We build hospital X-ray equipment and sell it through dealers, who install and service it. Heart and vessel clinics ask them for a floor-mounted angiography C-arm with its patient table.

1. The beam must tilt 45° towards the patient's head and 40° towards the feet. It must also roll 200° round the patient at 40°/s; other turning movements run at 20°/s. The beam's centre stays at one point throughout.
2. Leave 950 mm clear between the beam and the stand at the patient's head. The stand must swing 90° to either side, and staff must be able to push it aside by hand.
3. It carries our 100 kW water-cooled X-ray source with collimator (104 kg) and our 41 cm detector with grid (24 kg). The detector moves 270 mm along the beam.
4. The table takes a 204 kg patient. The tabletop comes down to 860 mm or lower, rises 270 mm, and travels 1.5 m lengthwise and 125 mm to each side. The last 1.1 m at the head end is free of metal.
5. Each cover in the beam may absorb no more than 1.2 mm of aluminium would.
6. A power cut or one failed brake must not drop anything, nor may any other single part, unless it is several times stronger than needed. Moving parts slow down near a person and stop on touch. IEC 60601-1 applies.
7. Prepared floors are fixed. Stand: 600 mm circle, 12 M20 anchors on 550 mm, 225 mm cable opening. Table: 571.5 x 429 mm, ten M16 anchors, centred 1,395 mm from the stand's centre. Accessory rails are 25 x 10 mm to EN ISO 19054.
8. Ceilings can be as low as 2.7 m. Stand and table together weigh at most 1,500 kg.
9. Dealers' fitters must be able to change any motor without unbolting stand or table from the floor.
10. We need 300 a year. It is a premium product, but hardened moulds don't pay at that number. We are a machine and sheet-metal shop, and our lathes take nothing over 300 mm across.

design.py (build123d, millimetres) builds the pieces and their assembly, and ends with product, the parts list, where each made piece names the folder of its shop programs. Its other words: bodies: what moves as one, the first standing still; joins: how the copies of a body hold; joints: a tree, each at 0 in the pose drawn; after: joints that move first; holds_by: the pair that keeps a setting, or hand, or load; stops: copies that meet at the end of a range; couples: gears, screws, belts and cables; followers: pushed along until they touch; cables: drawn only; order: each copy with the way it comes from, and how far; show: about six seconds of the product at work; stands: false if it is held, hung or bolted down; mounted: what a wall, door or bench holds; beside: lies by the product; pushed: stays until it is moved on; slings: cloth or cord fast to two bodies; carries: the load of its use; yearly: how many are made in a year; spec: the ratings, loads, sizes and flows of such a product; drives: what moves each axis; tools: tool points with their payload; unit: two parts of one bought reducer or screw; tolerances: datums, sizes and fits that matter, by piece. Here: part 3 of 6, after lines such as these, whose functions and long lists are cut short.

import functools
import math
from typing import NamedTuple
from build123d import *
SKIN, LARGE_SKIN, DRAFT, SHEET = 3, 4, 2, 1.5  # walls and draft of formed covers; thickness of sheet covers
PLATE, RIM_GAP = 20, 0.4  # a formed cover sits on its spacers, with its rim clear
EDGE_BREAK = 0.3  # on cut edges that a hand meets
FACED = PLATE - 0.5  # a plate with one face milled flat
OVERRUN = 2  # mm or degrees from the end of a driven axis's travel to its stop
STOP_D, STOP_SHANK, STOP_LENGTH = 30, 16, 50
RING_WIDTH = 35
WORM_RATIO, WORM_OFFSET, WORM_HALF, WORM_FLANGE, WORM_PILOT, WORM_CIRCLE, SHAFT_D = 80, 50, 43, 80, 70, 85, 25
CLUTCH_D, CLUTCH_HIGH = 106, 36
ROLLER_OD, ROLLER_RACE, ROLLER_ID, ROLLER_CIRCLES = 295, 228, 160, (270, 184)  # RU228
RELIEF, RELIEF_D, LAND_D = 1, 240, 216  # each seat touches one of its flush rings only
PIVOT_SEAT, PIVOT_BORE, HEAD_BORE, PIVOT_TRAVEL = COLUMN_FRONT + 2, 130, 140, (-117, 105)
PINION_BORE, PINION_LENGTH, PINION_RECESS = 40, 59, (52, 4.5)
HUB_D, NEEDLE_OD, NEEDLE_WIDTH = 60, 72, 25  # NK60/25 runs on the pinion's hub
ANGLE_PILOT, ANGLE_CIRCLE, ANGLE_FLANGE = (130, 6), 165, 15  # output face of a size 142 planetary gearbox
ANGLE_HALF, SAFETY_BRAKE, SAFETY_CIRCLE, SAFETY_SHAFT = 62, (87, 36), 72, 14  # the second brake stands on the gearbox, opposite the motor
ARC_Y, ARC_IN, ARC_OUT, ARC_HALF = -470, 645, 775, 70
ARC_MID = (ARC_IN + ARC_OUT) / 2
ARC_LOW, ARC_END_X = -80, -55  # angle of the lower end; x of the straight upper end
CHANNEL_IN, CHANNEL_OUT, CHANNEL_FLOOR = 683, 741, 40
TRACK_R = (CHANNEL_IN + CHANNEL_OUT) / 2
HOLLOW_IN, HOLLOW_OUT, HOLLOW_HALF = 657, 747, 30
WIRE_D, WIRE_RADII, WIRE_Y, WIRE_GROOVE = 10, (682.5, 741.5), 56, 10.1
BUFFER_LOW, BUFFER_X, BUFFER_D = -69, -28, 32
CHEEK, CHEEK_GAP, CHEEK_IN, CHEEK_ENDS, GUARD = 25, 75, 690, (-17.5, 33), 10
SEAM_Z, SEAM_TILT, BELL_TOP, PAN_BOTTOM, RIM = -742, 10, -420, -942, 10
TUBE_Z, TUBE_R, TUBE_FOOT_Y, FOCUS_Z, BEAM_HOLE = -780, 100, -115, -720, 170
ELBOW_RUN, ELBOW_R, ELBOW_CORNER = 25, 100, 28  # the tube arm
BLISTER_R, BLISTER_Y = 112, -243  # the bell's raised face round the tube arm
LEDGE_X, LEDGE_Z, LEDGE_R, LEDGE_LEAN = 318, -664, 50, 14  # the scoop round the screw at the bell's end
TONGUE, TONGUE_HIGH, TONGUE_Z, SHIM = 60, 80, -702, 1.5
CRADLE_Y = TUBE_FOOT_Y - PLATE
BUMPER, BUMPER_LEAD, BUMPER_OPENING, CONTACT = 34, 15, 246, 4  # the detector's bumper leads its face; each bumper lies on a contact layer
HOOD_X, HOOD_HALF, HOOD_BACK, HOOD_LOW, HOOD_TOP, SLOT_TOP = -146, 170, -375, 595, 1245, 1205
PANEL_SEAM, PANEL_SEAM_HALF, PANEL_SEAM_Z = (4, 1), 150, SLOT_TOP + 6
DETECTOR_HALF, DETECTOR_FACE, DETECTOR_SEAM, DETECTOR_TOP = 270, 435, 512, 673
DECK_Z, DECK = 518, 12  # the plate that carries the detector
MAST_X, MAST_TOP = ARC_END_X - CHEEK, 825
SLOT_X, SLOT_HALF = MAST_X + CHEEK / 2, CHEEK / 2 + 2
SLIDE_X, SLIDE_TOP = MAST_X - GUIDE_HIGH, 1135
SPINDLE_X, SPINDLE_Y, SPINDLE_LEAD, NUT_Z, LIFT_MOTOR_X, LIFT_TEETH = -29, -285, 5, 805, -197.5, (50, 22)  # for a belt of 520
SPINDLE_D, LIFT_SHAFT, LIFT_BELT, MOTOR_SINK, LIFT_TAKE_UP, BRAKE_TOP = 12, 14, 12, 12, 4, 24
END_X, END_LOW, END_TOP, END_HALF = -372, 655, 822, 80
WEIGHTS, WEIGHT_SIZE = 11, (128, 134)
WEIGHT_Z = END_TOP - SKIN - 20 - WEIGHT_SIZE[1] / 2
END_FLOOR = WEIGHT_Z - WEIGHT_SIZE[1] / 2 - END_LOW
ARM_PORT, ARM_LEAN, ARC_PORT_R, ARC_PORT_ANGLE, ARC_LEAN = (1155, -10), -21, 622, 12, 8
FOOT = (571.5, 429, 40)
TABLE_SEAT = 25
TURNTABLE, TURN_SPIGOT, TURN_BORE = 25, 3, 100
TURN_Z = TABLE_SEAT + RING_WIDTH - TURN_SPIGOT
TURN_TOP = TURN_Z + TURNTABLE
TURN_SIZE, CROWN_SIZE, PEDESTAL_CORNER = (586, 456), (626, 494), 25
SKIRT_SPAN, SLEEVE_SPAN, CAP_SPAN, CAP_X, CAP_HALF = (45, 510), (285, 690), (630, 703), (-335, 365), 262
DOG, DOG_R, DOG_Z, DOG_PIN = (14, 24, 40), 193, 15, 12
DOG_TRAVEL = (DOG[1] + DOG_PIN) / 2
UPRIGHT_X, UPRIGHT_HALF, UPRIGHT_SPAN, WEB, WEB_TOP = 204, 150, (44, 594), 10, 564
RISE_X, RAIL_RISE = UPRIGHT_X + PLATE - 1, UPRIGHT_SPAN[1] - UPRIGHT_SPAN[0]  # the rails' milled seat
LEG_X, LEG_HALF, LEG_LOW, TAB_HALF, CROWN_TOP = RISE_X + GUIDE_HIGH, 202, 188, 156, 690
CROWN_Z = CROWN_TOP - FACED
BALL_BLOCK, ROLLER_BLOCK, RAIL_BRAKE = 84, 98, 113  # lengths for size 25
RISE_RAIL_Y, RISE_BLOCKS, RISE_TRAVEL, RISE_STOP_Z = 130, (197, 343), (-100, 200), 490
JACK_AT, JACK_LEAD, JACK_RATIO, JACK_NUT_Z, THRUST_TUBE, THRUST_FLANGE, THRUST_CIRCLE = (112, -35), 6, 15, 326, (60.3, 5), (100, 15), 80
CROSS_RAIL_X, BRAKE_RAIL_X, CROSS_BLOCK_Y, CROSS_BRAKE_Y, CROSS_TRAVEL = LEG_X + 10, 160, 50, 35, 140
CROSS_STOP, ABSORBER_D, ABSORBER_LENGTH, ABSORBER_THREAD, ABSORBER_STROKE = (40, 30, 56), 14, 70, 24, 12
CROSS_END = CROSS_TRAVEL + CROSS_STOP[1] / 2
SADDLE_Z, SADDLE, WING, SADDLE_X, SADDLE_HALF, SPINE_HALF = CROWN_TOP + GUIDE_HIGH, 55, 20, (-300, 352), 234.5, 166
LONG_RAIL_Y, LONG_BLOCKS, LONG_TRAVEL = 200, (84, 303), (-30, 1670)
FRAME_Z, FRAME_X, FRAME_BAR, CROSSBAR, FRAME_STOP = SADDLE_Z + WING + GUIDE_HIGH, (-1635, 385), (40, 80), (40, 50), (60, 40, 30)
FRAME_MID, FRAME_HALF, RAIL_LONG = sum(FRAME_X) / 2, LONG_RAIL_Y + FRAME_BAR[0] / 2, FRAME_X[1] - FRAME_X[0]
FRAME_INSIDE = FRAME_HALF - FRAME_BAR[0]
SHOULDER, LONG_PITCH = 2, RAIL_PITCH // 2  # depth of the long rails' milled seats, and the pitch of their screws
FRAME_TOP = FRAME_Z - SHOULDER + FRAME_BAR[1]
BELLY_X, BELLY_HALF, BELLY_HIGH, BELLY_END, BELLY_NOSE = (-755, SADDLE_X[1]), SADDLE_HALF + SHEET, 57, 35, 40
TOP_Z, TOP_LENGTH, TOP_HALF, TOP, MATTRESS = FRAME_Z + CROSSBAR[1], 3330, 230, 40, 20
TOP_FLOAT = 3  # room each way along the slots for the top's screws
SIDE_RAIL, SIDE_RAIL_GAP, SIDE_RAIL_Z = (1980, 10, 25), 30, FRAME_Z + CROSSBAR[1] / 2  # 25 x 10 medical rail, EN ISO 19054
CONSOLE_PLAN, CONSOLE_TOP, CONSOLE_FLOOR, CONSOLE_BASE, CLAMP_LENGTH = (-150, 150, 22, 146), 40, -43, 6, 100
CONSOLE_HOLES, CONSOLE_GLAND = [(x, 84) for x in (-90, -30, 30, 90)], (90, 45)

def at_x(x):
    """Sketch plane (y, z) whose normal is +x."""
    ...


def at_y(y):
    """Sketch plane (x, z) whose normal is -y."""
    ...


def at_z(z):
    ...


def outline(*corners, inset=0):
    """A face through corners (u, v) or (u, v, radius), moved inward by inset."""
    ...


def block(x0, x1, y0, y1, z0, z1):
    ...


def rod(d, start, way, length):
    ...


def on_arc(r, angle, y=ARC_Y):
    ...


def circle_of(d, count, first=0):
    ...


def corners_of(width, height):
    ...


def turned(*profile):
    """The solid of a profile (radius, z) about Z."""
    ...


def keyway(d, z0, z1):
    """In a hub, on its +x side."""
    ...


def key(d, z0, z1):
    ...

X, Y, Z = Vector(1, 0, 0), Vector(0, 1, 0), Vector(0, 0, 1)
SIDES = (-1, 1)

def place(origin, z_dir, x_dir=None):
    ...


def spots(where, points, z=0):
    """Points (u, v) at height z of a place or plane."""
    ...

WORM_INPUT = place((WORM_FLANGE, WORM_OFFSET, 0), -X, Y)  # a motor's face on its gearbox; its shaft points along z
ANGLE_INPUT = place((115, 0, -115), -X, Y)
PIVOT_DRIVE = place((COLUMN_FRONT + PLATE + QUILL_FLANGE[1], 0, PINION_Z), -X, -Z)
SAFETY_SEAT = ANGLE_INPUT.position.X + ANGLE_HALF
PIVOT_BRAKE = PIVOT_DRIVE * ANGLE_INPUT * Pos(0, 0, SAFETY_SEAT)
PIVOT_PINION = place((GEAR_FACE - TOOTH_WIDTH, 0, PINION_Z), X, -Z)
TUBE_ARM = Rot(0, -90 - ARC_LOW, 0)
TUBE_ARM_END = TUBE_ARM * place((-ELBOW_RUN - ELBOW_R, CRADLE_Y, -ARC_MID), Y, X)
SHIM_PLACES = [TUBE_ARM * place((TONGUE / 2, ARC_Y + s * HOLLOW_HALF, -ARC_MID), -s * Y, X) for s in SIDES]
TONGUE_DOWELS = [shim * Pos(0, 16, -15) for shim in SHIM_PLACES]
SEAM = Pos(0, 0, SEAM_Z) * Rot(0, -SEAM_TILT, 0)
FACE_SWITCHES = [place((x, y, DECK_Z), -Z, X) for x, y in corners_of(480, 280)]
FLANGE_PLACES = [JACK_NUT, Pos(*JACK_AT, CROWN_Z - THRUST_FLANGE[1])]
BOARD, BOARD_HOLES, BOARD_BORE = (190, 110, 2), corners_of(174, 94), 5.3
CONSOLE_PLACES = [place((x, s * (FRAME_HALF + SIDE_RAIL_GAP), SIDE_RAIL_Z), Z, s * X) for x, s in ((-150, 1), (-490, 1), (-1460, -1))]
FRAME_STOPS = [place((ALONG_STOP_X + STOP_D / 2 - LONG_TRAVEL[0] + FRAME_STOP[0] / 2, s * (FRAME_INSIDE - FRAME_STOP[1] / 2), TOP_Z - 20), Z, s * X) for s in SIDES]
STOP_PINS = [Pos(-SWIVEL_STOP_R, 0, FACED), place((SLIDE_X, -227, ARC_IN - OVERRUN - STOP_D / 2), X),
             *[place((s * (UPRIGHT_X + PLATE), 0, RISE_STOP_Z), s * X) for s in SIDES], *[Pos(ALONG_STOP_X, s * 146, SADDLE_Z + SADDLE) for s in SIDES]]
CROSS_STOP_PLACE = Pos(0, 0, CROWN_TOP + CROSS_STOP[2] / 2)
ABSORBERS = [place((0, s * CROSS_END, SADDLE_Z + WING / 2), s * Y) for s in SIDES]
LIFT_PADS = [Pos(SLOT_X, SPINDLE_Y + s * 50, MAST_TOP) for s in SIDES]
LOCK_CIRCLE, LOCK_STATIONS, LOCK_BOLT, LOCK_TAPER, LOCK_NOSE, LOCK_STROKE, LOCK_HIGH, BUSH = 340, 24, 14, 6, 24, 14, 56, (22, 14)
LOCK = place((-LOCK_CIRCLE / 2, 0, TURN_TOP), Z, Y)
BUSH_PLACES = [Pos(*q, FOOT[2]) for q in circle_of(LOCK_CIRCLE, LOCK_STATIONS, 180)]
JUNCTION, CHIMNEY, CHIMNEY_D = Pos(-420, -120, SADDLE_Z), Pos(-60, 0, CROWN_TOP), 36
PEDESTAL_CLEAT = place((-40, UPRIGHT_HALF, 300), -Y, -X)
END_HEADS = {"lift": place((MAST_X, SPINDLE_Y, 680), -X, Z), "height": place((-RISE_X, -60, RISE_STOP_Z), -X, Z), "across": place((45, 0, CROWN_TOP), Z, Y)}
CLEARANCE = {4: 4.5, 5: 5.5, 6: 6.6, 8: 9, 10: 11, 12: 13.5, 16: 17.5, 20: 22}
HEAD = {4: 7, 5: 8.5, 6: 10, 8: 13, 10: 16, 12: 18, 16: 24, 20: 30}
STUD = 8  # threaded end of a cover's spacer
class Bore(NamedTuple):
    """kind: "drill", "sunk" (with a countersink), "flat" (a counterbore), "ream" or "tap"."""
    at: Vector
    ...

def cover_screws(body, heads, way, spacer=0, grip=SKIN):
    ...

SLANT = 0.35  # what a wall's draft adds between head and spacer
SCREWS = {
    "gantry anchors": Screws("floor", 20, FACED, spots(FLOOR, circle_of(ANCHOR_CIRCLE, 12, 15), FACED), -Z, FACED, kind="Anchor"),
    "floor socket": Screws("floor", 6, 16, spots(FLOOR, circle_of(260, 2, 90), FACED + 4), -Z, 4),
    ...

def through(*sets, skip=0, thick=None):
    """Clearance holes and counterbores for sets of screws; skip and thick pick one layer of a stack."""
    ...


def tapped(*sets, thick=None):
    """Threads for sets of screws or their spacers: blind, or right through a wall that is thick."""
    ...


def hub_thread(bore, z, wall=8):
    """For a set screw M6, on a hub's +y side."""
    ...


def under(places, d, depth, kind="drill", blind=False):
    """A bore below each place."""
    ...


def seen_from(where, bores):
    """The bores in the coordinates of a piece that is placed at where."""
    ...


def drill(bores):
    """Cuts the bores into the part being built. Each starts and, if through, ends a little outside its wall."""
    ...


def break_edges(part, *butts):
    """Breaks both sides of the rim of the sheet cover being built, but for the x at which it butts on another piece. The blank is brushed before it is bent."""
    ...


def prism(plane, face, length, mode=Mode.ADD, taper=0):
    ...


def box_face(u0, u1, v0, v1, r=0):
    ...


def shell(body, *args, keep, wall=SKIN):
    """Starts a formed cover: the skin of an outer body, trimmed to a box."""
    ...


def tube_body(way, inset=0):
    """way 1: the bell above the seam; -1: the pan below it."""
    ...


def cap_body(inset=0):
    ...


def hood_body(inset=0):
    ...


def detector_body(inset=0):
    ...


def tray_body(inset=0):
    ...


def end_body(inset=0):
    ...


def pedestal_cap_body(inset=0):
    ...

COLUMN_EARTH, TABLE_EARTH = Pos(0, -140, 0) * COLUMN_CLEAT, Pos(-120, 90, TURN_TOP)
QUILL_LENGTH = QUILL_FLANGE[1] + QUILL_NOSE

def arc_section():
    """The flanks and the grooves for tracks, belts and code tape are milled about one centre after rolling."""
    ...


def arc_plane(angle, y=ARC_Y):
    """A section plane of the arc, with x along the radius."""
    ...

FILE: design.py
BUFFER_PLACES = [place(at + Y * s * CHANNEL_FLOOR, s * Y) for at in (on_arc(TRACK_R, BUFFER_LOW), Vector(BUFFER_X, ARC_Y, TRACK_R)) for s in SIDES]
ARC_CLAMPS = [Bore(on_arc(TRACK_R, a, ARC_Y + CHANNEL_FLOOR), -Y, 9, 2 * CHANNEL_FLOOR) for a in range(-50, 71, 20)]  # tooling holes
ARC_HOLES = (tapped("mast") + tapped("hose box")[::2] + tapped("hose box", thick=HOLLOW_IN - ARC_IN)[1::2]
             + tapped("belt clamp 1", "belt clamp 2") + through("tongue -1", "tongue 1") + [Bore(q.position, Plane(q).z_dir, 10, 15, "ream") for q in TONGUE_DOWELS]
             + [Bore(b.position, -Plane(b).z_dir, 8, CHANNEL_FLOOR - HOLLOW_HALF, "tap") for b in BUFFER_PLACES]
             + [Bore(on_arc(ARC_IN - 1, ARC_PORT_ANGLE + s * 3, ARC_Y - 3), on_arc(1, ARC_PORT_ANGLE + s * 3, 0), 44, HOLLOW_IN - ARC_IN + 1) for s in SIDES])


def make_arc():
    with BuildPart() as p:
        revolve(arc_plane(ARC_LOW) * arc_section(), -Axis.Y, 90 - ARC_LOW)
        prism(arc_plane(90), arc_section(), -ARC_END_X)
        drill(ARC_HOLES + ARC_CLAMPS)
    return p.part


def make_track(r):
    with BuildPart() as p:
        with BuildSketch(arc_plane(ARC_LOW, 0)), Locations((r, 0)):
            Circle(WIRE_D / 2)
        revolve(axis=-Axis.Y, revolution_arc=90 - ARC_LOW)
    return p.part


def make_inner_track():
    return make_track(WIRE_RADII[0])


def make_outer_track():
    return make_track(WIRE_RADII[1])


def make_shim():
    """Picked from 0.5 to 2.5 thick, to fit the tube arm's tongue to the hollow as it comes from the rolls"""
    with BuildPart() as p:
        with BuildSketch():
            RectangleRounded(TONGUE - 2, 52, 2)
        extrude(amount=SHIM)
        drill(seen_from(SHIM_PLACES[0], through("tongue -1") + [Bore(TONGUE_DOWELS[0].position, Y, CLEARANCE[10], 30)]))
    return p.part


# ---------------------------------------------------------------- X-ray head
def tube_arm_sweep(section, past=0):
    """A section (y, z) led from the arc's end round the elbow to the cradle; built as if the arc ended at its bottom."""
    start = Plane((0, ARC_Y, -ARC_MID), x_dir=Y, z_dir=X)
    with BuildPart() as p:
        prism(start, section, -ELBOW_RUN)
        revolve(start.offset(-ELBOW_RUN) * section, Axis((-ELBOW_RUN, ARC_Y + ELBOW_R, 0), -Z), 90)
        prism(Plane((-ELBOW_RUN - ELBOW_R, ARC_Y + ELBOW_R, -ARC_MID), x_dir=X, z_dir=Y), section, CRADLE_Y - ARC_Y - ELBOW_R + past)
    return p.part


def tube_arm_section():
    high, narrow = (ARC_OUT - ARC_IN) / 2, ARC_HALF - 2
    return outline((ARC_HALF, 0), (narrow, high, ELBOW_CORNER), (-narrow, high, ELBOW_CORNER), (-ARC_HALF, 0), (-narrow, -high, ELBOW_CORNER), (narrow, -high, ELBOW_CORNER))


def tongue_face():
    return box_face(ARC_Y - HOLLOW_HALF + SHIM, ARC_Y + HOLLOW_HALF - SHIM, TONGUE_Z - TONGUE_HIGH / 2, TONGUE_Z + TONGUE_HIGH / 2, 8)


def tube_arm_room(past=1):
    with BuildPart() as p:
        add(tube_arm_sweep(box_face(-46, 46, -42, 42, 32), past))
        add(block(-ELBOW_RUN + 2, 10, -700, -400, -900, -500), mode=Mode.SUBTRACT)
        prism(at_x(-ELBOW_RUN), box_face(ARC_Y - 14, ARC_Y + 14, TONGUE_Z - 28, TONGUE_Z + 28, 10), ELBOW_RUN + TONGUE + past)
    return p.part


# The dowels' holes are reamed with the arc's, once the head is aimed at the isocentre
TUBE_ARM_HOLES = seen_from(TUBE_ARM, tapped("cradle") + tapped("tongue -1", "tongue 1", thick=15)
                           + [Bore(spots(q, [(0, 0)], 15 + SHIM)[0], Plane(q).z_dir, 10, 27, "ream") for q in TONGUE_DOWELS])


def make_tube_arm():
    with BuildPart() as p:
        add(tube_arm_sweep(tube_arm_section()))
        prism(Plane.YZ, tongue_face(), TONGUE)
        add(tube_arm_room(), mode=Mode.SUBTRACT)
        drill(TUBE_ARM_HOLES)
    return p.part


CRADLE_HOLES = through("cradle", "tube")


def make_cradle():
    with BuildPart() as p:
        prism(at_y(TUBE_FOOT_Y), box_face(-128, 128, FOCUS_Z - 85, FOCUS_Z + 75, 18), PLATE)
        add(rod(76, TUBE_ARM_END.position, Y, PLATE), mode=Mode.SUBTRACT)
        drill(CRADLE_HOLES)
    return p.part


def arm_notch(way):
    """Side view of the opening for the tube arm in the bell (way 1) or the pan (-1)."""
    far = [(q.X, q.Z) for q in spots(TUBE_ARM_END, [(s * (ARC_HALF + 3), -way * 68) for s in SIDES])]
    reach = ARC_HALF + 9
    line = [(x, far[0][1] + (x - far[0][0]) * math.tan(math.radians(SEAM_TILT)), ELBOW_CORNER) for x in (-reach, reach)]
    return outline(*line, (reach, SEAM_Z - way * 60), (-reach, SEAM_Z - way * 60))


def bell_screw(z, way, spacer):
    """Stands square on the bell's flank."""
    point, normal = max(tube_body(1).faces().filter_by(GeomType.BSPLINE).sort_by(SortBy.AREA)[-1].find_intersection_points(Axis((0, 0, z), way)), key=lambda hit: hit[0].dot(way))
    return cover_screws("arc", [point + normal * 0.15], -normal, spacer, LARGE_SKIN + SLANT)


SCREWS["bell side"] = bell_screw(-726, Y, 50)


def tube_cover_holes(way):
    return seen_from(SEAM, through("bell" if way > 0 else "pan"))


def tube_cover_body(way, inset=0):
    """Built on its seam."""
    with BuildPart() as p:
        add(SEAM.inverse() * tube_body(way, inset))
        if way > 0:
            face = Pos(0, BLISTER_Y, TUBE_ARM_END.position.Z - SEAM_Z) * Rot(-DRAFT / 2, 0, 0)
            profile = outline((-20, 0), (BLISTER_R, 0, 12), (BLISTER_R + 40, 40), (BLISTER_R + 40, 50), (-20, 50), inset=inset) & box_face(0, 200, 0, 36 + inset)
            add(face * Solid.revolve(profile.face(), 360, Axis.Y) & block(-200, 200, -300, 0, -inset / 8, 200))
            flare = LEDGE_R + 200 * math.tan(math.radians(LEDGE_LEAN))
            profile = outline((-20, 0), (LEDGE_R, 0, 6), (flare, 200), (-20, 200), inset=-inset) & box_face(0, 200, -10, 190)
            add(SEAM.inverse() * Pos(LEDGE_X + LEDGE_R, 0, LEDGE_Z) * Solid.revolve((Plane.XZ * profile).face(), 360, Axis.Z), mode=Mode.SUBTRACT)
            fillet([e for e in p.faces().sort_by(SortBy.AREA)[-1].edges() if e.bounding_box().min.X > LEDGE_X - LEDGE_R], 6 - inset)
    return p.part


BEAM_CENTRE = Plane(SEAM).to_local_coords(Vector(0, 0, BELL_TOP))
CAP_LEAD = Pos(0, -152, BELL_TOP)
BELL_HOLES = seen_from(SEAM, under([CAP_LEAD], 5, LARGE_SKIN) + through("bell end", "bell side"))


def make_tube_cover(way):
    with BuildPart() as p:
        add(tube_cover_body(way))
        add(block(-500, 500, -500, 500, way * RIM_GAP, way * 500), mode=Mode.INTERSECT)
        add(tube_cover_body(way, LARGE_SKIN), mode=Mode.SUBTRACT)
        prism(Plane(SEAM.inverse() * Location(at_y(-100))), arm_notch(way), 200, Mode.SUBTRACT)
        drill(tube_cover_holes(way) + [Bore(BEAM_CENTRE + Z * 20, -Z, BEAM_HOLE, 45), *BELL_HOLES] * (way > 0))
    return p.part


def make_tube_bell():
    return make_tube_cover(1)


def make_tube_pan():
    return make_tube_cover(-1)


RIM_SIZES = [(356, 332, 82), (322, 298, 65)]


def cap_ring(z, thick):
    with BuildPart() as p:
        with BuildSketch(at_z(z)):
            RectangleRounded(*RIM_SIZES[0])
            RectangleRounded(*RIM_SIZES[1], mode=Mode.SUBTRACT)
        extrude(amount=thick)
    return p.part

def make_cap_rim():
    """The soft rim by which the cap presses its contact ring when it touches the table."""
    return cap_ring(BELL_TOP + CONTACT, RIM - CONTACT)


def make_tube_cap():
    """The beam's window: unfilled polycarbonate, unpainted, equal to 0.9 mm of aluminium."""
    with BuildPart() as p:
        shell(cap_body, keep=block(-300, 300, -300, 300, BELL_TOP + RIM, 0))
    return p.part


# ---------------------------------------------------------------- lift and detector
END_LEAD, ENCODER_LEAD = (place((ARC_END_X, y, z), X) for y, z in ((ARC_Y, END_LOW + 6), (SPINDLE_Y, 725)))
MAST_HOLES = (through("mast", "lift blocks", "nut housing") + tapped("weights", thick=CHEEK) + tapped("lift head", "blind bar") + under(LIFT_PADS, 6, 12, "tap", True)
              + under([END_LEAD], 6.6, CHEEK) + under([ENCODER_LEAD], 13.5, CHEEK))
MAST_GROOVE = (ARC_Y - 28, -262, 713.5, 747.5, 9)  # the cables' way from the arc into the hood
MAST_GROOVE_DEPTH = 13


def make_mast():
    """Bolted on the arc's end; reaches through the hood's slot and carries the lift's blocks"""
    with BuildPart() as p:
        prism(at_x(MAST_X), outline((ARC_Y - ARC_HALF, ARC_IN, 6), (-205, ARC_IN, 6), (-205, MAST_TOP, 6), (-365, MAST_TOP, 6), (-365, ARC_OUT, 8),
                                    (ARC_Y - ARC_HALF, ARC_OUT, 6)), CHEEK)
        prism(at_x(ARC_END_X), box_face(*MAST_GROOVE), -MAST_GROOVE_DEPTH, Mode.SUBTRACT)
        drill(MAST_HOLES)
    return p.part


WEIGHT_PLACES = [place((MAST_X - PLATE * (k + 1), ARC_Y, WEIGHT_Z), X, Y) for k in range(WEIGHTS)]
WEIGHT_HOLES = seen_from(WEIGHT_PLACES[-1], through("weights", thick=PLATE) + tapped("end cover")[-1:] + tapped("end floor")[-1:])


def make_trim_weight():
    with BuildPart() as p:
        with BuildSketch():
            RectangleRounded(*WEIGHT_SIZE, 10)
        extrude(amount=PLATE)
        drill(WEIGHT_HOLES)
    return p.part


def make_end_cover():
    with BuildPart() as p:
        shell(end_body, keep=block(-500, MAST_X - 0.5, -700, 0, END_LOW, 1000))
        drill(through("end cover"))
    return p.part


END_FLOOR_HOLES = through("end floor")


def make_end_floor():
    """Closes the end cover under the weights, and backs the contact mat all over; notched for the mat's lead"""
    half = END_HALF - SKIN - 1
    with BuildPart() as p:
        with BuildSketch(at_z(END_LOW)):
            add(box_face(END_X + SKIN + 1, MAST_X - 1, ARC_Y - half, ARC_Y + half, 20))
            add(box_face(MAST_X - 48, MAST_X + 10, ARC_Y - 7, ARC_Y + 7, 6), mode=Mode.SUBTRACT)
        extrude(amount=END_FLOOR)
        drill(END_FLOOR_HOLES)
    return p.part


def make_end_bumper():
    with BuildPart() as p:
        prism(at_z(END_LOW - CONTACT), box_face(END_X - 34, MAST_X - 1, ARC_Y - END_HALF - 17, ARC_Y + END_HALF + 10, 34), -BUMPER)
        fillet(p.edges().filter_by(Plane.XY), BUMPER / 2 - 1)
    return p.part


NUT_HOUSING_HOLES = tapped("nut housing", "ball nut")
NUT_D = 28


def make_nut_housing():
    with BuildPart() as p:
        add(block(ARC_END_X, ARC_END_X + 50, SPINDLE_Y - 30, SPINDLE_Y + 30, NUT_Z - 40, NUT_Z))
        add(rod(NUT_D, (SPINDLE_X, SPINDLE_Y, NUT_Z), -Z, 40), mode=Mode.SUBTRACT)
        drill(NUT_HOUSING_HOLES)
    return p.part


SLIDE_HOLES = tapped("lift rails", thick=PLATE) + tapped("top bracket", "deck") + tapped("back panel")[:2] + under(STOP_PINS[1:2], STOP_SHANK, PLATE, "ream")


def make_lift_slide():
    back, foot = HOOD_BACK + SKIN + 20, DECK_Z + DECK
    with BuildPart() as p:
        prism(at_x(SLIDE_X), outline((-245, foot), (50, foot), (50, foot + 35, 8), (-215, 678, 30), (-215, SLIDE_TOP, 8), (back, SLIDE_TOP), (back, 640), (-245, 640, 10)), -PLATE)
        drill(SLIDE_HOLES)
    return p.part


BRACKET_HOLES = through("top bracket") + tapped("spindle bearing", "motor mount", thick=DECK) + tapped("back panel")[2:]


def make_top_bracket():
    with BuildPart() as p:
        with BuildSketch(at_z(SLIDE_TOP)):
            add(box_face(LIFT_MOTOR_X - 48, SPINDLE_X + 33, SPINDLE_Y - 67, SPINDLE_Y + 67, 20))
            with Locations((SPINDLE_X, SPINDLE_Y)):
                Circle(25, mode=Mode.SUBTRACT)
            with Locations((LIFT_MOTOR_X, SPINDLE_Y)):
                RectangleRounded(78, 66, 7, mode=Mode.SUBTRACT)
        extrude(amount=DECK)
        drill(BRACKET_HOLES)
    return p.part


MOUNT_HOLES = tapped("lift motor", thick=PLATE - MOTOR_SINK)
MOTOR_POCKET, MOTOR_PILOT = (LIFT_MOTOR_X - 34, LIFT_MOTOR_X + 34, SPINDLE_Y - 34, SPINDLE_Y + 34, 7), 50


def make_motor_mount():
    """Slides on the top bracket to tension the lift's belt"""
    with BuildPart() as p:
        with BuildSketch(at_z(SLIDE_TOP + DECK)):
            with Locations((LIFT_MOTOR_X, SPINDLE_Y)):
                RectangleRounded(84, 116, 10)
                Circle(MOTOR_PILOT / 2, mode=Mode.SUBTRACT)
            with Locations([(h.X, h.Y) for h in SCREWS["motor mount"].heads]):
                SlotCenterToCenter(2 * LIFT_TAKE_UP, CLEARANCE[5], mode=Mode.SUBTRACT)
        extrude(amount=PLATE)
        prism(at_z(SLIDE_TOP + DECK), box_face(*MOTOR_POCKET), MOTOR_SINK, Mode.SUBTRACT)
        drill(MOUNT_HOLES)
    return p.part


DECK_HOLES = through("deck", "detector") + under(FACE_SWITCHES, 5, DECK, "tap") + tapped("detector cover", thick=DECK)


def make_detector_deck():
    with BuildPart() as p:
        with BuildSketch(at_z(DECK_Z)):
            RectangleRounded(500, 500, 40)
            with Locations((55, 0)):
                RectangleRounded(230, 320, 30, mode=Mode.SUBTRACT)
        extrude(amount=DECK)
        drill(DECK_HOLES)
    return p.part


STRIP_LEAD = Pos(-20, -BUMPER_OPENING - 3, DETECTOR_FACE)
TRAY_HOLES = through("tray") + [Bore(STRIP_LEAD.position, Z, 5, 2 * SKIN)]


def make_detector_tray():
    """Floats on four sprung switches. It is the beam's window: unfilled polycarbonate, unpainted, with its foil equal to 1.05 mm of aluminium."""
    with BuildPart() as p:
        shell(tray_body, keep=block(-300, 300, -300, 300, 0, DETECTOR_SEAM - 1))
        drill(TRAY_HOLES)
    return p.part


def bumper_opening():
    with BuildPart() as p:
        with BuildSketch(at_z(DETECTOR_FACE + 1)):
            RectangleRounded(2 * BUMPER_OPENING, 2 * BUMPER_OPENING, 28)
        extrude(amount=-BUMPER_LEAD - 1, taper=DRAFT)
    return p.part


def make_detector_bumper():
    """Meets the patient ahead of the tray, from above or from the side, and presses the contact strip."""
    with BuildPart() as p:
        with BuildSketch(at_z(DETECTOR_FACE - BUMPER_LEAD)):
            RectangleRounded(2 * DETECTOR_HALF + 14, 2 * DETECTOR_HALF + 14, 56)
        extrude(amount=BUMPER)
        fillet(p.edges().filter_by(Plane.XY), BUMPER / 2 - 1)
        add([tray_body(-CONTACT), bumper_opening()], mode=Mode.SUBTRACT)
    return p.part


MAST_WAY = (SLIDE_X - PLATE - 6, ARC_END_X + 40, -300, -117, 10)  # where slide, mast and cables pass the detector's cover
MAST_WAY_Z = 610
KEY_Z, KEY_PAD = 548, 8
KEY_FACES = [Rot(0, 0, a) * Pos(DETECTOR_HALF, 0, DETECTOR_SEAM - 10) * Rot(0, -3, 0) * place((0, 0, KEY_Z - DETECTOR_SEAM + 10), X, Y) for a in (0, 90, 180)]
KEY_WAYS = [Bore(face.position, -Plane(face).z_dir, 8, SKIN) for face in KEY_FACES]


def make_detector_cover():
    with BuildPart() as p:
        shell(detector_body, keep=block(-300, 300, -300, 300, DETECTOR_SEAM, 800))
        prism(at_z(MAST_WAY_Z), box_face(*MAST_WAY), 80, Mode.SUBTRACT)
        drill(through("detector cover") + KEY_WAYS)
    return p.part


def make_key_pad():
    """The raised shield round the lift key on the detector's front."""
    with BuildPart() as p:
        prism(Plane.XY, outline((-195, 36, 8), (-130, -48, 90), (130, -48, 90), (195, 36, 8)), KEY_PAD)
        Hole(4)
    return p.part


HOOD_NOTCH = (-DETECTOR_HALF - 3, DETECTOR_TOP + 2)  # the hood stands clear of the detector's cover beyond this y, below this z


def make_hood():
    with BuildPart() as p:
        shell(hood_body, keep=block(-500, 500, HOOD_BACK + SKIN + 0.1, 0, HOOD_LOW, 1400))
        add(block(-500, 500, HOOD_NOTCH[0], 0, 0, HOOD_NOTCH[1]), mode=Mode.SUBTRACT)
    return p.part


PANEL_SEAM_PATH = [(HOOD_X - PANEL_SEAM_HALF, HOOD_LOW - 5), *[(HOOD_X + s * PANEL_SEAM_HALF, PANEL_SEAM_Z) for s in SIDES]]


def make_back_panel():
    """Bonded to the hood's rim; the two lift off as one box."""
    with BuildPart() as p:
        x0, x1, top = HOOD_X - HOOD_HALF + 1, HOOD_X + HOOD_HALF - 1, HOOD_TOP
        prism(at_y(HOOD_BACK), outline((x0, HOOD_LOW), (x1, HOOD_LOW), (x1, top, 52), (x0, top, 52)), -SKIN)
        prism(at_y(HOOD_BACK), box_face(SLOT_X - SLOT_HALF, SLOT_X + SLOT_HALF, 0, SLOT_TOP, 5), -SKIN, Mode.SUBTRACT)
        with BuildSketch(at_y(HOOD_BACK)):
            for start, end in zip(PANEL_SEAM_PATH, PANEL_SEAM_PATH[1:]):
                with Locations((Vector(start) + Vector(end)) / 2):
                    SlotCenterToCenter(math.dist(start, end), PANEL_SEAM[0], rotation=90 * (start[0] == end[0]))
        extrude(amount=-PANEL_SEAM[1], mode=Mode.SUBTRACT)
        drill(through("back panel"))
    return p.part


# ---------------------------------------------------------------- table
TABLE_FOOT_CLAMPS = [Bore(Vector(x, y, FOOT[2]), -Z, 9, FOOT[2]) for x, y in corners_of(460, 240)]  # tooling holes
FOOT_DUCT = Vector(34, FOOT[1] / 2, 11)  # the foot switch's cable leaves here
TABLE_FOOT_HOLES = (through("table anchors") + tapped("table ring", thick=TABLE_SEAT) + tapped("table socket")
                    + [Bore(FOOT_DUCT, -Y, 12, FOOT_DUCT.Y - 48)])
DOG_SLOT = (-DOG_R - DOG[0] / 2 - 0.1, DOG[0] / 2 + 0.1 - DOG_R, -DOG_TRAVEL - DOG[1] / 2, DOG_TRAVEL + DOG[1] / 2, 5.1)


def make_table_foot():
    with BuildPart() as p:
        with BuildSketch():
            RectangleRounded(*FOOT[:2], 12)
            Circle(PIVOT_BORE / 2, mode=Mode.SUBTRACT)
        extrude(amount=FOOT[2])
        add([rod(ROLLER_OD + 0.1, (0, 0, TABLE_SEAT), Z, FOOT[2]), rod(RELIEF_D, (0, 0, TABLE_SEAT - RELIEF), Z, FOOT[2])], mode=Mode.SUBTRACT)
        add([rod(BUSH[0], q.position, -Z, BUSH[1]) for q in BUSH_PLACES], mode=Mode.SUBTRACT)
        prism(at_z(DOG_Z), box_face(*DOG_SLOT), FOOT[2], Mode.SUBTRACT)
        drill(TABLE_FOOT_HOLES + TABLE_FOOT_CLAMPS)
    return p.part


def make_stop_dog():
    """The turntable's pin pushes it to one end of its slot or the other, so that the table stops at a full 180 degrees each way"""
    with BuildPart() as p:
        with BuildSketch():
            RectangleRounded(*DOG[:2], DOG_SLOT[4])
        extrude(amount=DOG[2])
    return p.part


DOG_PIN_PLACE, TURN_LEAD = Pos(DOG_R, 0, TURN_TOP), Pos(-55, 180, TURN_TOP)
TURNTABLE_CLAMPS = [Bore(Vector(x, y, TURN_TOP), -Z, 9, TURNTABLE) for x, y in corners_of(340, 380)]  # tooling holes
TURNTABLE_HOLES = (through("turntable") + tapped("jack", "turn head") + tapped("table lock", thick=TURNTABLE) + tapped("skirt -1", "skirt 1") + TURNTABLE_CLAMPS
                   + under([LOCK], LOCK_NOSE, TURNTABLE, "ream") + under([DOG_PIN_PLACE], DOG_PIN, TURNTABLE, "ream")
                   + under([TABLE_EARTH], 6, TURNTABLE, "tap") + under([TURN_LEAD], 12, TURNTABLE))
TURN_RELIEF = (LAND_D, ROLLER_OD + 3)


def make_turntable():
    """Notched for the uprights and the legs; its seat and spigot for the bearing are milled after welding"""
    with BuildPart() as p:
        with BuildSketch(at_z(TURN_Z)):
            RectangleRounded(*TURN_SIZE, PEDESTAL_CORNER + 2)
            Circle(TURN_BORE / 2, mode=Mode.SUBTRACT)
            add([box_face(s * UPRIGHT_X, s * 400, -UPRIGHT_HALF - WEB, UPRIGHT_HALF + WEB) for s in SIDES], mode=Mode.SUBTRACT)
        extrude(amount=TURNTABLE)
        for d, depth in ((ROLLER_ID - 0.06, TURN_SPIGOT), (TURN_RELIEF[0], TURN_SPIGOT + RELIEF)):
            with BuildSketch(at_z(TURN_Z)):
                Circle(TURN_RELIEF[1] / 2)
                Circle(d / 2, mode=Mode.SUBTRACT)
            extrude(amount=depth, mode=Mode.SUBTRACT)
        drill(TURNTABLE_HOLES)
    return p.part


UPRIGHT_CLAMPS = [Bore(Vector(UPRIGHT_X, s * 28, z), X, 9, PLATE) for s in SIDES for z in (90, 320, 550)]  # tooling holes
UPRIGHT_HOLES = tapped("rise rails 1", thick=RISE_X - UPRIGHT_X) + under(STOP_PINS[3:4], STOP_SHANK, PLATE, "ream")
UPRIGHT_HOLES += seen_from(Rot(0, 0, 180), tapped("height head") + under([END_HEADS["height"] * Pos(-60, 0, 0)], 9, RISE_X - UPRIGHT_X))
RAIL_WIDTH = 23
RISE_SEAT = (45, RISE_RAIL_Y + RAIL_WIDTH / 2)


def make_upright():
    """The rails' seats and shoulders are milled after welding"""
    with BuildPart() as p:
        prism(at_x(UPRIGHT_X), box_face(-UPRIGHT_HALF, UPRIGHT_HALF, *UPRIGHT_SPAN), PLATE)
        for s in SIDES:
            prism(at_x(RISE_X), box_face(s * RISE_SEAT[0], s * RISE_SEAT[1], *UPRIGHT_SPAN), PLATE, Mode.SUBTRACT)
        drill(UPRIGHT_HOLES + UPRIGHT_CLAMPS)
    return p.part


WEB_HOLES = tapped("table board", thick=WEB) + under([Rot(0, 0, 180) * PEDESTAL_CLEAT], 6, WEB, "tap")
WEB_HAND_HOLE = (-110, 160, 110)


def make_pedestal_web():
    with BuildPart() as p:
        with BuildSketch(at_y(-UPRIGHT_HALF)):
            add(box_face(-UPRIGHT_X - PLATE / 2, UPRIGHT_X + PLATE / 2, TURN_TOP, WEB_TOP))
            with Locations(WEB_HAND_HOLE[:2]):
                Circle(WEB_HAND_HOLE[2] / 2, mode=Mode.SUBTRACT)
        extrude(amount=WEB)
        drill(WEB_HOLES)
    return p.part


LEG_CLAMPS = [Bore(Vector(LEG_X, s * 90, z), X, 9, FACED) for s in SIDES for z in (270, 600)]  # tooling holes
LEG_HOLES = through("rise blocks 1") + LEG_CLAMPS + [b for b in tapped("riser web -1", "riser web 1", "crown") if b.at.X > 0]


def make_leg():
    """Milled flat for its blocks. The overhanging patient's 6.7 kN m puts 11.5 kN on each of the eight, against a static rating of 57 kN"""
    half = [(TAB_HALF, RISE_BLOCKS[0] - ROLLER_BLOCK / 2, 6), (TAB_HALF, LEG_LOW, 3), (LEG_HALF, LEG_LOW), (LEG_HALF, CROWN_Z)]
    with BuildPart() as p:
        with BuildSketch(at_x(LEG_X)):
            add(outline(*half, *[(-y, *rest) for y, *rest in reversed(half)]))
            with Locations((0, RISE_STOP_Z - sum(RISE_TRAVEL) / 2)):
                RectangleRounded(STOP_D + 6, RISE_TRAVEL[1] - RISE_TRAVEL[0] + 2 * OVERRUN + STOP_D, 5, mode=Mode.SUBTRACT)
        extrude(amount=FACED)
        drill(LEG_HOLES)
    return p.part


RISER_WEB_HOLES = through("riser web -1") + tapped("sleeve -1", thick=WEB)


def make_riser_web():
    """Two of them make the legs a box round the column. They are bolted up with the blocks on their rails, so nothing binds"""
    with BuildPart() as p:
        prism(at_y(-LEG_HALF), box_face(-LEG_X - FACED, LEG_X + FACED, LEG_LOW, CROWN_Z - 20), WEB)
        drill(RISER_WEB_HOLES)
    return p.part


THRUST_LENGTH = CROWN_Z - JACK_NUT_Z - 2 * THRUST_FLANGE[1]
FLANGE_HOLES = seen_from(FLANGE_PLACES[0], through("jack nut")) + seen_from(FLANGE_PLACES[1], tapped("thrust tube", thick=THRUST_FLANGE[1]))


def make_thrust_tube():
    """Stands on the jack's nut and carries the crown plate"""
    with BuildPart() as p:
        with BuildSketch():
            Circle(THRUST_TUBE[0] / 2)
            Circle(THRUST_TUBE[0] / 2 - THRUST_TUBE[1], mode=Mode.SUBTRACT)
        extrude(amount=THRUST_LENGTH)
    return p.part


def make_thrust_flange():
    with BuildPart() as p:
        with BuildSketch():
            Circle(THRUST_FLANGE[0] / 2)
            Circle(22.5, mode=Mode.SUBTRACT)
        extrude(amount=THRUST_FLANGE[1])
        drill(FLANGE_HOLES)
    return p.part


CROWN_LEADS = {"across encoder": Pos(45, 50, CROWN_TOP), "across brake": Pos(BRAKE_RAIL_X, CROSS_BRAKE_Y + 80, CROWN_TOP)}
CROWN_CLAMPS = [Bore(Vector(x, y, CROWN_TOP), -Z, 9, FACED) for x, y in corners_of(320, 360)]  # tooling holes
CROWN_HOLES = (through("crown", "thrust tube", "cross blocks", "cross stop") + tapped("pedestal cap", thick=FACED) + tapped("across head") + CROWN_CLAMPS
               + under(CROWN_LEADS.values(), 16, FACED))


def make_crown_plate():
    """Milled flat for the cross guide's blocks; the uprights rise through its windows when the table is low"""
    with BuildPart() as p:
        with BuildSketch(at_z(CROWN_Z)):
            RectangleRounded(*CROWN_SIZE, PEDESTAL_CORNER + 2)
            add([box_face(s * (UPRIGHT_X - 3), s * (RISE_X + 25), -UPRIGHT_HALF - 4, UPRIGHT_HALF + 4, 5) for s in SIDES], mode=Mode.SUBTRACT)
            with Locations((CHIMNEY.position.X, 0)):
                Circle(CHIMNEY_D / 2 + 0.1, mode=Mode.SUBTRACT)
        extrude(amount=FACED)
        drill(CROWN_HOLES)
    return p.part


CROSS_STOP_HOLES = seen_from(CROSS_STOP_PLACE, tapped("cross stop"))


def make_cross_stop():
    """The saddle's shock absorbers meet it: 411 kg at 0.3 m/s, 18 J, stop with about 2 kN, which lifts 3.3 kN at each of its two M10"""
    with BuildPart() as p:
        Box(*CROSS_STOP)
        drill(CROSS_STOP_HOLES)
    return p.part


def make_pedestal_half(size, span, screws):
    """Half of a sheet cover round a plate of this size; the seams lie in the middle of front and back."""
    with BuildPart() as p:
        with BuildSketch(at_z(span[0])):
            RectangleRounded(size[0] + 1 + 2 * SHEET, size[1] + 2 * SHEET, PEDESTAL_CORNER + SHEET)
            RectangleRounded(size[0] + 1, size[1], PEDESTAL_CORNER, mode=Mode.SUBTRACT)
            add(box_face(-400, 400, -400, 0.5), mode=Mode.SUBTRACT)
        extrude(amount=span[1] - span[0])
        break_edges(p.part)
        drill(through(screws))
    return p.part


def make_skirt():
    return make_pedestal_half(TURN_SIZE, SKIRT_SPAN, "skirt 1")


def make_sleeve():
    return make_pedestal_half(CROWN_SIZE, SLEEVE_SPAN, "sleeve 1")


# Only what stands still on the crown plate passes the cap, each with 1.5 all round for a bead of silicone
CAP_SLOTS = [(x - wide / 2 - 1.5, x + wide / 2 + 1.5, y - long / 2 - 1.5, y + long / 2 + 1.5, r) for x, y, wide, long, r in (
    *[(s * CROSS_RAIL_X, 0, 48, 2 * CROSS_BLOCK_Y + ROLLER_BLOCK, 4.5) for s in SIDES], (BRAKE_RAIL_X, CROSS_BRAKE_Y, 48, RAIL_BRAKE, 4.5),
    (END_HEADS["across"].position.X, 0, 16, 52, 4.5), (0, 0, *CROSS_STOP[:2], 4.5), (CHIMNEY.position.X, 0, CHIMNEY_D + 4, CHIMNEY_D + 4, CHIMNEY_D / 2 + 2))]


def make_pedestal_cap():
    with BuildPart() as p:
        shell(pedestal_cap_body, keep=block(-500, 500, -400, 400, CAP_SPAN[0], 800))
        for slot in CAP_SLOTS:
            prism(at_z(CAP_SPAN[1]), box_face(*slot), -SKIN, Mode.SUBTRACT)
        drill(through("pedestal cap"))
    return p.part


ABSORBER_WAY = SADDLE_HALF - CROSS_END - ABSORBER_THREAD
SADDLE_HOLES = (through("near blocks", "far blocks") + tapped("cross rails", "belly -1", "belly 1", "along head") + under(STOP_PINS[4:], STOP_SHANK, PLATE, "ream", True)
                + under([q * Pos(0, 0, ABSORBER_THREAD + ABSORBER_WAY) for q in ABSORBERS], ABSORBER_D + 0.5, ABSORBER_WAY, blind=True)
                + under([q * Pos(0, 0, ABSORBER_THREAD) for q in ABSORBERS], ABSORBER_D, ABSORBER_THREAD, "tap"))
# In the underside, as plan and depth: the cross stop's slot, the room for the loom's slack, and its way on to the junction box
SADDLE_POCKETS = [((-CROSS_STOP[0] / 2 - 8, CROSS_STOP[0] / 2 + 8, -CROSS_END, CROSS_END, 7), 18),
                  ((-235, CHIMNEY.position.X + 26, -CROSS_TRAVEL - 22, CROSS_TRAVEL + 22, 20), 34), ((SADDLE_X[0] - 12, -215, -18, 18, 11), 18)]


def make_saddle():
    """Closed on top. Its wings carry the long guide's blocks, its underside the cross rails"""
    with BuildPart() as p:
        prism(at_z(SADDLE_Z), box_face(*SADDLE_X, -SADDLE_HALF, SADDLE_HALF, 10), SADDLE)
        add([block(*SADDLE_X, s * SPINE_HALF, s * SADDLE_HALF, SADDLE_Z + WING, SADDLE_Z + SADDLE) for s in SIDES], mode=Mode.SUBTRACT)
        for plan, depth in SADDLE_POCKETS:
            prism(at_z(SADDLE_Z), box_face(*plan), depth, Mode.SUBTRACT)
        drill(SADDLE_HOLES)
    return p.part


BELLY_BEND, BELLY_FLOOR_END = 2, SADDLE_X[0] - 0.5
BELLY_HOLES = through("belly -1", "belly 1", "junction box") + [Bore(JUNCTION.position, -Z, 48, SHEET)]


def belly_nose():
    """The slanted front end of a side, from its lower corner."""
    high = BELLY_HIGH - BELLY_BEND - SHEET
    return outline((0, 0), (BELLY_NOSE, high, 5), (0, high))


def make_belly():
    """The folded tray behind the saddle, whose sides run on along it; the junction box stands in it."""
    floor, r = SADDLE_Z - SHEET, BELLY_BEND + SHEET
    (x0, x1), half = BELLY_X, BELLY_HALF

    def trough(u0, u1, high):
        with BuildSketch() as s:
            add(outline((u0, floor, r), (u1, floor, r), (u1, floor + high), (u0, floor + high)))
            add(box_face(u0 + SHEET, u1 - SHEET, SADDLE_Z, 900, BELLY_BEND), mode=Mode.SUBTRACT)
        return s.sketch

    with BuildPart() as p:
        prism(at_x(x0 + r + 2), trough(-half, half, BELLY_HIGH), x1 - x0 - r - 2)
        prism(at_y(half - r - 2), trough(x0, x1 + 50, BELLY_END), 2 * (half - r - 2))
        add([block(BELLY_FLOOR_END, x1 + 50, -half, half, floor, floor + r), block(x1, x1 + 50, -half, half, floor, 900)], mode=Mode.SUBTRACT)
        for y in (half, SHEET - half):
            prism(at_y(y), Pos(x1, floor + r) * belly_nose(), SHEET)
        break_edges(p.part, BELLY_FLOOR_END)
        drill(BELLY_HOLES)
    return p.part


BEAM_PLACES = [place((FRAME_MID, s * LONG_RAIL_Y, FRAME_TOP - FRAME_BAR[1] / 2), Z, s * X) for s in SIDES]


def beam_holes(side):
    return seen_from(BEAM_PLACES[side > 0], tapped(f"long rail {side}", f"side rail {side}", f"table top {side}") + through(f"crossbar {side}", f"frame stop {side}"))


def make_frame_beam(side):
    """On edge, let into the top. Fully out, the rated patient's 5.5 kN m at the front blocks stresses the two to 68 N/mm2, against a yield of 345.
    The rail's seat and the shoulder that it is pushed against are milled in one set-up"""
    with BuildPart() as p:
        Box(RAIL_LONG, *FRAME_BAR)
        chamfer(p.edges(), EDGE_BREAK)
        prism(at_z(-FRAME_BAR[1] / 2), box_face(-RAIL_LONG / 2, RAIL_LONG / 2, -FRAME_BAR[0] / 2, RAIL_WIDTH / 2), SHOULDER, Mode.SUBTRACT)
        drill(beam_holes(side))
    return p.part


def make_near_beam():
    return make_frame_beam(-1)


def make_far_beam():
    return make_frame_beam(1)


CROSSBAR_PLACE = Pos(FRAME_X[0] + CROSSBAR[0] / 2, 0, SIDE_RAIL_Z)
CROSSBAR_HOLES = seen_from(CROSSBAR_PLACE, tapped("crossbar -1", "crossbar 1"))
FRAME_STOP_HOLES = seen_from(FRAME_STOPS[1], tapped("frame stop 1"))


def make_crossbar():
    """Its milled ends set the rails' gauge. At the foot end only: no metal crosses under the patient."""
    with BuildPart() as p:
        Box(CROSSBAR[0], 2 * FRAME_INSIDE, CROSSBAR[1])
        drill(CROSSBAR_HOLES)
    return p.part


def make_frame_stop():
    with BuildPart() as p:
        Box(*FRAME_STOP)
        drill(FRAME_STOP_HOLES)
    return p.part


SIDE_RAIL_PLACES = [place((FRAME_MID, s * (FRAME_HALF + SIDE_RAIL_GAP + SIDE_RAIL[1] / 2), SIDE_RAIL_Z), Z, s * X) for s in SIDES]
SIDE_RAIL_HOLES = seen_from(SIDE_RAIL_PLACES[1], through("side rail 1", thick=SIDE_RAIL[1]))
POST_PLACES = [place(b.at, -b.way) for b in tapped("side rail -1", "side rail 1")]
POST_D = 14


def make_side_rail():
    with BuildPart() as p:
        with BuildSketch(Plane.XZ):
            SlotOverall(SIDE_RAIL[0], SIDE_RAIL[2])
        extrude(amount=SIDE_RAIL[1] / 2, both=True)
        drill(SIDE_RAIL_HOLES)
    return p.part


def make_rail_post():
    with BuildPart() as p:
        with BuildSketch():
            Circle(POST_D / 2)
            Circle(CLEARANCE[6] / 2, mode=Mode.SUBTRACT)
        extrude(amount=SIDE_RAIL_GAP)
    return p.part


def top_outline(inset=0):
    foot, head = FRAME_X[0], FRAME_X[0] + TOP_LENGTH
    half = [(foot, TOP_HALF, 10), (head - 330, TOP_HALF, 130), (head - 240, 130, 90), (head, 130, 110)]
    return outline(*half, *[(x, -y, r) for x, y, r in reversed(half)], inset=inset)


def make_table_top():
    """The two round holes at the foot end place it. The others are slots, which take up the laminate's scatter and the steel beams' growth with heat"""
    holes, foot_end = through("table top -1", "table top 1"), SCREWS["table top 1"].heads[0].X
    with BuildPart() as p:
        prism(at_z(TOP_Z), top_outline(), TOP)
        fillet(p.edges().group_by(Axis.Z)[0], 8)
        add([block(FRAME_X[0], FRAME_X[1] + 0.5, s * (FRAME_INSIDE - 0.5), s * (FRAME_HALF + 0.5), FRAME_Z, FRAME_TOP) for s in SIDES], mode=Mode.SUBTRACT)
        drill([b for b in holes if b.at.X == foot_end])
        for b in (b for b in holes if b.at.X > foot_end):
            with BuildSketch(at_z(b.at.Z)), Locations((b.at.X, b.at.Y)):
                SlotCenterToCenter(2 * TOP_FLOAT, b.d)
            extrude(amount=-b.depth, mode=Mode.SUBTRACT)
    return p.part


def make_mattress():
    """One of its two foam layers; the welded cover is left off"""
    with BuildPart() as p:
        prism(Plane.XY, top_outline(2), MATTRESS)
    return p.part


CONSOLE_BASE_HOLES = (seen_from(CONSOLE_PLACES[0], through("console clamp 1") + through("consoles", skip=3.5)[:1] + tapped("console 1", thick=CONSOLE_BASE))
                      + [Bore(Vector(*CONSOLE_GLAND, CONSOLE_FLOOR), -Z, 16, CONSOLE_BASE)])
CLAMP_HOLES = seen_from(CONSOLE_PLACES[0], tapped("consoles", thick=-CONSOLE_FLOOR - SIDE_RAIL[2] / 2 - 0.5)[:1] + tapped("console clamp 1"))
# Slides onto the 25 x 10 rail, past its posts; the rail's inner face is y = 0
CLAMP_SECTION = [(-6, CONSOLE_FLOOR), (20, CONSOLE_FLOOR), (20, 21), (-6, 21), (-6, 8), (-0.3, 8), (-0.3, 12.5), (10.3, 12.5), (10.3, -13), (-0.3, -13), (-0.3, -8), (-6, -8)]
PANEL_HOLES = seen_from(CONSOLE_PLACES[0], through("console 1")) + [Bore(Vector(*q, CONSOLE_TOP), -Z, 22.3, SKIN) for q in CONSOLE_HOLES]  # IEC 60947-5-1


@functools.cache
def console_body(inset=0):
    x0, x1, y0, y1 = CONSOLE_PLAN
    with BuildPart() as p:
        prism(at_z(CONSOLE_FLOOR - 5), box_face(x0 + inset, x1 - inset, y0 + inset, y1 - inset, 24 - inset), CONSOLE_TOP - CONSOLE_FLOOR + 5 - inset, taper=3)
        fillet(p.edges().group_by(Axis.Z)[-1], 16 - inset)
    return p.part


def make_console_cover():
    with BuildPart() as p:
        shell(console_body, keep=block(-200, 200, 0, 200, CONSOLE_FLOOR + RIM_GAP / 2, 100))
        drill(PANEL_HOLES)
    return p.part


def make_console_base():
    with BuildPart() as p:
        with BuildSketch(at_z(CONSOLE_FLOOR)):
            add(box_face(*CONSOLE_PLAN, 24))
            add(box_face(-CLAMP_LENGTH / 2, CLAMP_LENGTH / 2, -6, 40, 3))
        extrude(amount=-CONSOLE_BASE)
        drill(CONSOLE_BASE_HOLES)
    return p.part


def make_console_clamp():
    with BuildPart() as p:
        prism(at_x(-CLAMP_LENGTH / 2), outline(*CLAMP_SECTION), CLAMP_LENGTH)
        drill(CLAMP_HOLES)
    return p.part


def make_brake_board():
    with BuildPart() as p:
        with BuildSketch():
            Rectangle(*BOARD[:2])
            with Locations(BOARD_HOLES):
                Circle(BOARD_BORE / 2, mode=Mode.SUBTRACT)
        extrude(amount=BOARD[2])
    return p.part


def unit(*solids, less=(), holes=()):
    with BuildPart() as p:
        for solid in solids:
            add(solid)
        for solid in less:
            add(solid, mode=Mode.SUBTRACT)
        if holes:
            drill(holes)
    return p.part


def slab(x0, x1, y0, y1, z0, z1, r):
    with BuildPart() as p:
        prism(at_z(z0), box_face(x0, x1, y0, y1, r), z1 - z0)
    return p.part


def disc(d, z0, z1, at=(0, 0)):
    return rod(d, (*at, z0), Z, z1 - z0)


def hexagon(flats, z0, z1):
    return Solid.extrude(Face(Wire.make_polygon([(*q, z0) for q in circle_of(flats / math.cos(math.pi / 6), 6)])), Z * (z1 - z0))


@functools.cache
def make_screw(kind, d, length):
    if kind in ("Cover screw", "Button screw"):  # ISO 7380
        r, high = {5: 4.75, 8: 7}[d], 0.55 * d
        return unit(turned((0, -length), (d / 2, -length), (d / 2, 0), (r, 0), (r, 0.2 * high), (0.55 * r, high), (0, high)), less=[hexagon(0.6 * d, 0.4 * high, high)])
    if kind == "Bolt":  # ISO 4017 M6, threaded to the head
        return unit(disc(d, -length, 0), hexagon(10, 0, 4))
    if kind == "Sunk screw":  # ISO 10642
        return unit(turned((0, -length), (d / 2, -length), (d / 2, -0.62 * d), (1.12 * d, 0), (0, 0)), less=[hexagon(round(0.63 * d), -0.4 * d, 0)])
    return unit(disc(d, -length, 0), disc(HEAD[d], 0, d), less=[hexagon(round(0.82 * d), d / 2, d)])  # ISO 4762


def spacer_thread(length):
    return min(10, length - 2)


def make_spacer(length):
    """Its nut end is z = 0, its stud points to -z."""
    return unit(hexagon(8, -length, 0), disc(5, -length - STUD, -length), less=[disc(5, -spacer_thread(length), 0)])


def make_bearing_ring(outer, od, race, bore, step, circle):
    """The rolling elements are left out: the rings meet in their V-shaped race"""
    r, mid = race / 2 - (not outer) * 0.04, (RING_WIDTH + step) / 2
    low, edge = (0, od / 2) if outer else (step, bore / 2)
    ring = turned((edge, low), (r, low), (r, mid - 6), (r + 6, mid), (r, mid + 6), (r, low + RING_WIDTH), (edge, low + RING_WIDTH))
    if not outer:
        return unit(ring, holes=ring_threads(step, circle))
    return unit(ring, less=[disc(11, 0, RING_WIDTH, q) for q in circle_of(circle, 12)] + [disc(18, 24, RING_WIDTH, q) for q in circle_of(circle, 12) if od == ROLLER_OD])


def ring_threads(step, circle):
    return [Bore(Vector(*q, step + RING_WIDTH), -Z, 10, RING_WIDTH, "tap") for q in circle_of(circle, 12, 15)]


def input_flange(face, d):
    """The motor's adapter on a gearbox: solids, bores and threads."""
    holes = [Bore(h, Plane(face).z_dir, 6, 12, "tap", True) for h in spots(face, circle_of(90, 4, 45))]
    return [face * slab(-41, 41, -41, 41, 0, 30, 6)], [face * disc(70.05, 0, 3.5), face * disc(30, 0, d), face * disc(38, 20, 30), face * rod(8, (0, 0, 25), Y, 60)], holes


WORM_THREADS = [Bore(Vector(*q, s * WORM_HALF), -s * Z, 8, 13, "tap", True) for q in circle_of(WORM_CIRCLE, 4, 45) for s in SIDES]
WORM_LENGTH, ANGLE_LENGTH = 130, 85

def worm_case(extra, less, holes=()):
    flange, bores, threads = input_flange(WORM_INPUT, WORM_LENGTH)
    return unit(slab(-60, 60, -54, 84, -WORM_HALF, WORM_HALF, 14), *flange, *extra, less=[*bores, disc(72, -12, 12), *less], holes=[*threads, *holes])


def make_worm_gearbox():
    return worm_case([disc(WORM_PILOT - 0.05, -WORM_HALF - 3, WORM_HALF + 3)], [disc(SHAFT_D + 0.05, -50, 50)], WORM_THREADS)


def make_clutch_gearbox():
    return worm_case([disc(WORM_PILOT - 0.05, -WORM_HALF - 3, 0), disc(CLUTCH_D, 0, WORM_HALF + CLUTCH_HIGH)], [disc(SHAFT_D + 0.05, -50, 70)], WORM_THREADS[::2])


def make_input_shaft(length):
    """Built on the motor's face."""
    return unit(disc(29.9, 4, length - 0.5), disc(35.9, 20.05, 29.95), less=[disc(19, 4, 37), keyway(19, 4, 37)], holes=hub_thread(19, 25))


def make_worm_wheel(reach, top):
    return unit(disc(SHAFT_D - 0.03, -reach, top), key(SHAFT_D, 2 - reach, -50), disc(69, -11.95, 11.95))


ANGLE_THREADS = seen_from(PIVOT_DRIVE, tapped("pivot brake"))


def make_angle_gearbox():
    flange, bores, threads = input_flange(ANGLE_INPUT, ANGLE_LENGTH)
    screws = circle_of(ANGLE_CIRCLE, 4, 45)
    return unit(slab(-71, 71, -71, 71, -ANGLE_FLANGE, 0, 12), disc(ANGLE_PILOT[0] - 0.05, -60, ANGLE_PILOT[1]), slab(-ANGLE_HALF, 90, -ANGLE_HALF, ANGLE_HALF, -180, -55, 10), *flange,
                less=[*bores, ANGLE_INPUT * disc(SAFETY_SHAFT + 0.1, 0, SAFETY_SEAT), disc(50.05, -107.5, 20), disc(62, -95, -71),
                      *[disc(CLEARANCE[10], -ANGLE_FLANGE, 0, q) for q in screws], *[disc(26, -180, -ANGLE_FLANGE, q) for q in screws]], holes=threads + ANGLE_THREADS)


def make_angle_input():
    """Runs right through the bevel stage to the second brake."""
    return unit(make_input_shaft(ANGLE_LENGTH), disc(SAFETY_SHAFT, ANGLE_LENGTH - 1, SAFETY_SEAT + 24), key(SAFETY_SHAFT, SAFETY_SEAT + 4, SAFETY_SEAT + 22))


def make_pivot_brake():
    d, high = SAFETY_BRAKE
    return unit(disc(d, 0, high), less=[disc(28, 0, high), disc(60, 7.95, 16.05)], holes=seen_from(PIVOT_BRAKE, through("pivot brake")))


def make_pivot_brake_disc():
    return unit(disc(59, 8, 16), disc(26, 4, 22), less=[disc(SAFETY_SHAFT, 0, 30), keyway(SAFETY_SHAFT, 0, 30)])


ANGLE_REACH = PIVOT_DRIVE.position.X - PIVOT_PINION.position.X
ANGLE_END = [Bore(Vector(0, 0, ANGLE_REACH - PINION_RECESS[1]), -Z, 6, 16, "tap", True)]


def make_angle_output():
    shoulder, end = ANGLE_REACH - PINION_LENGTH, ANGLE_REACH - PINION_RECESS[1]
    return unit(disc(50, -107, shoulder), disc(PINION_BORE - 0.02, 0, end), key(PINION_BORE, shoulder + 2, end - 2), disc(60.8, -94.95, -71.05), holes=ANGLE_END)


def make_end_washer():
    return unit(disc(PINION_RECESS[0] - 2, 0, PINION_RECESS[1]), holes=seen_from(PIVOT_PINION, through("end washer")))


def make_needle_bearing():
    return unit(disc(NEEDLE_OD + 0.035, QUILL_LENGTH - NEEDLE_WIDTH, QUILL_LENGTH), less=[disc(HUB_D + 0.04, 0, QUILL_LENGTH)])


def make_servo(size, length):
    """Face at z = 0; brake and encoder at the back, the hybrid socket on the +x side."""
    pilot, circle, hole, flange, shaft = {80: (70, 90, 6.6, 10, 19), 60: (50, 70, 5.5, 6, 14)}[size]
    h, screws = size / 2, circle_of(circle, 4, 45)
    return unit(slab(-h, h, -h, h, 24 - length, 0, 4), disc(size - 8, -length, 0), disc(pilot - 0.03, 0, 3), rod(22, (0, 0, 40 - length), X, h + 14),
                less=[*[disc(hole, -flange, 0, q) for q in screws], *[disc(20, -length, -flange, (1.08 * u, 1.08 * v)) for u, v in screws],
                      disc(shaft + 0.1, 20 - length, 3), disc(0.5 * size, 60 - length, -15)])


def make_rotor(size, length, reach):
    shaft = {80: 19, 60: LIFT_SHAFT}[size]
    return unit(disc(shaft, 21 - length, reach), disc(0.5 * size - 1, 60.05 - length, -15.05), key(shaft, 8, reach - 2))
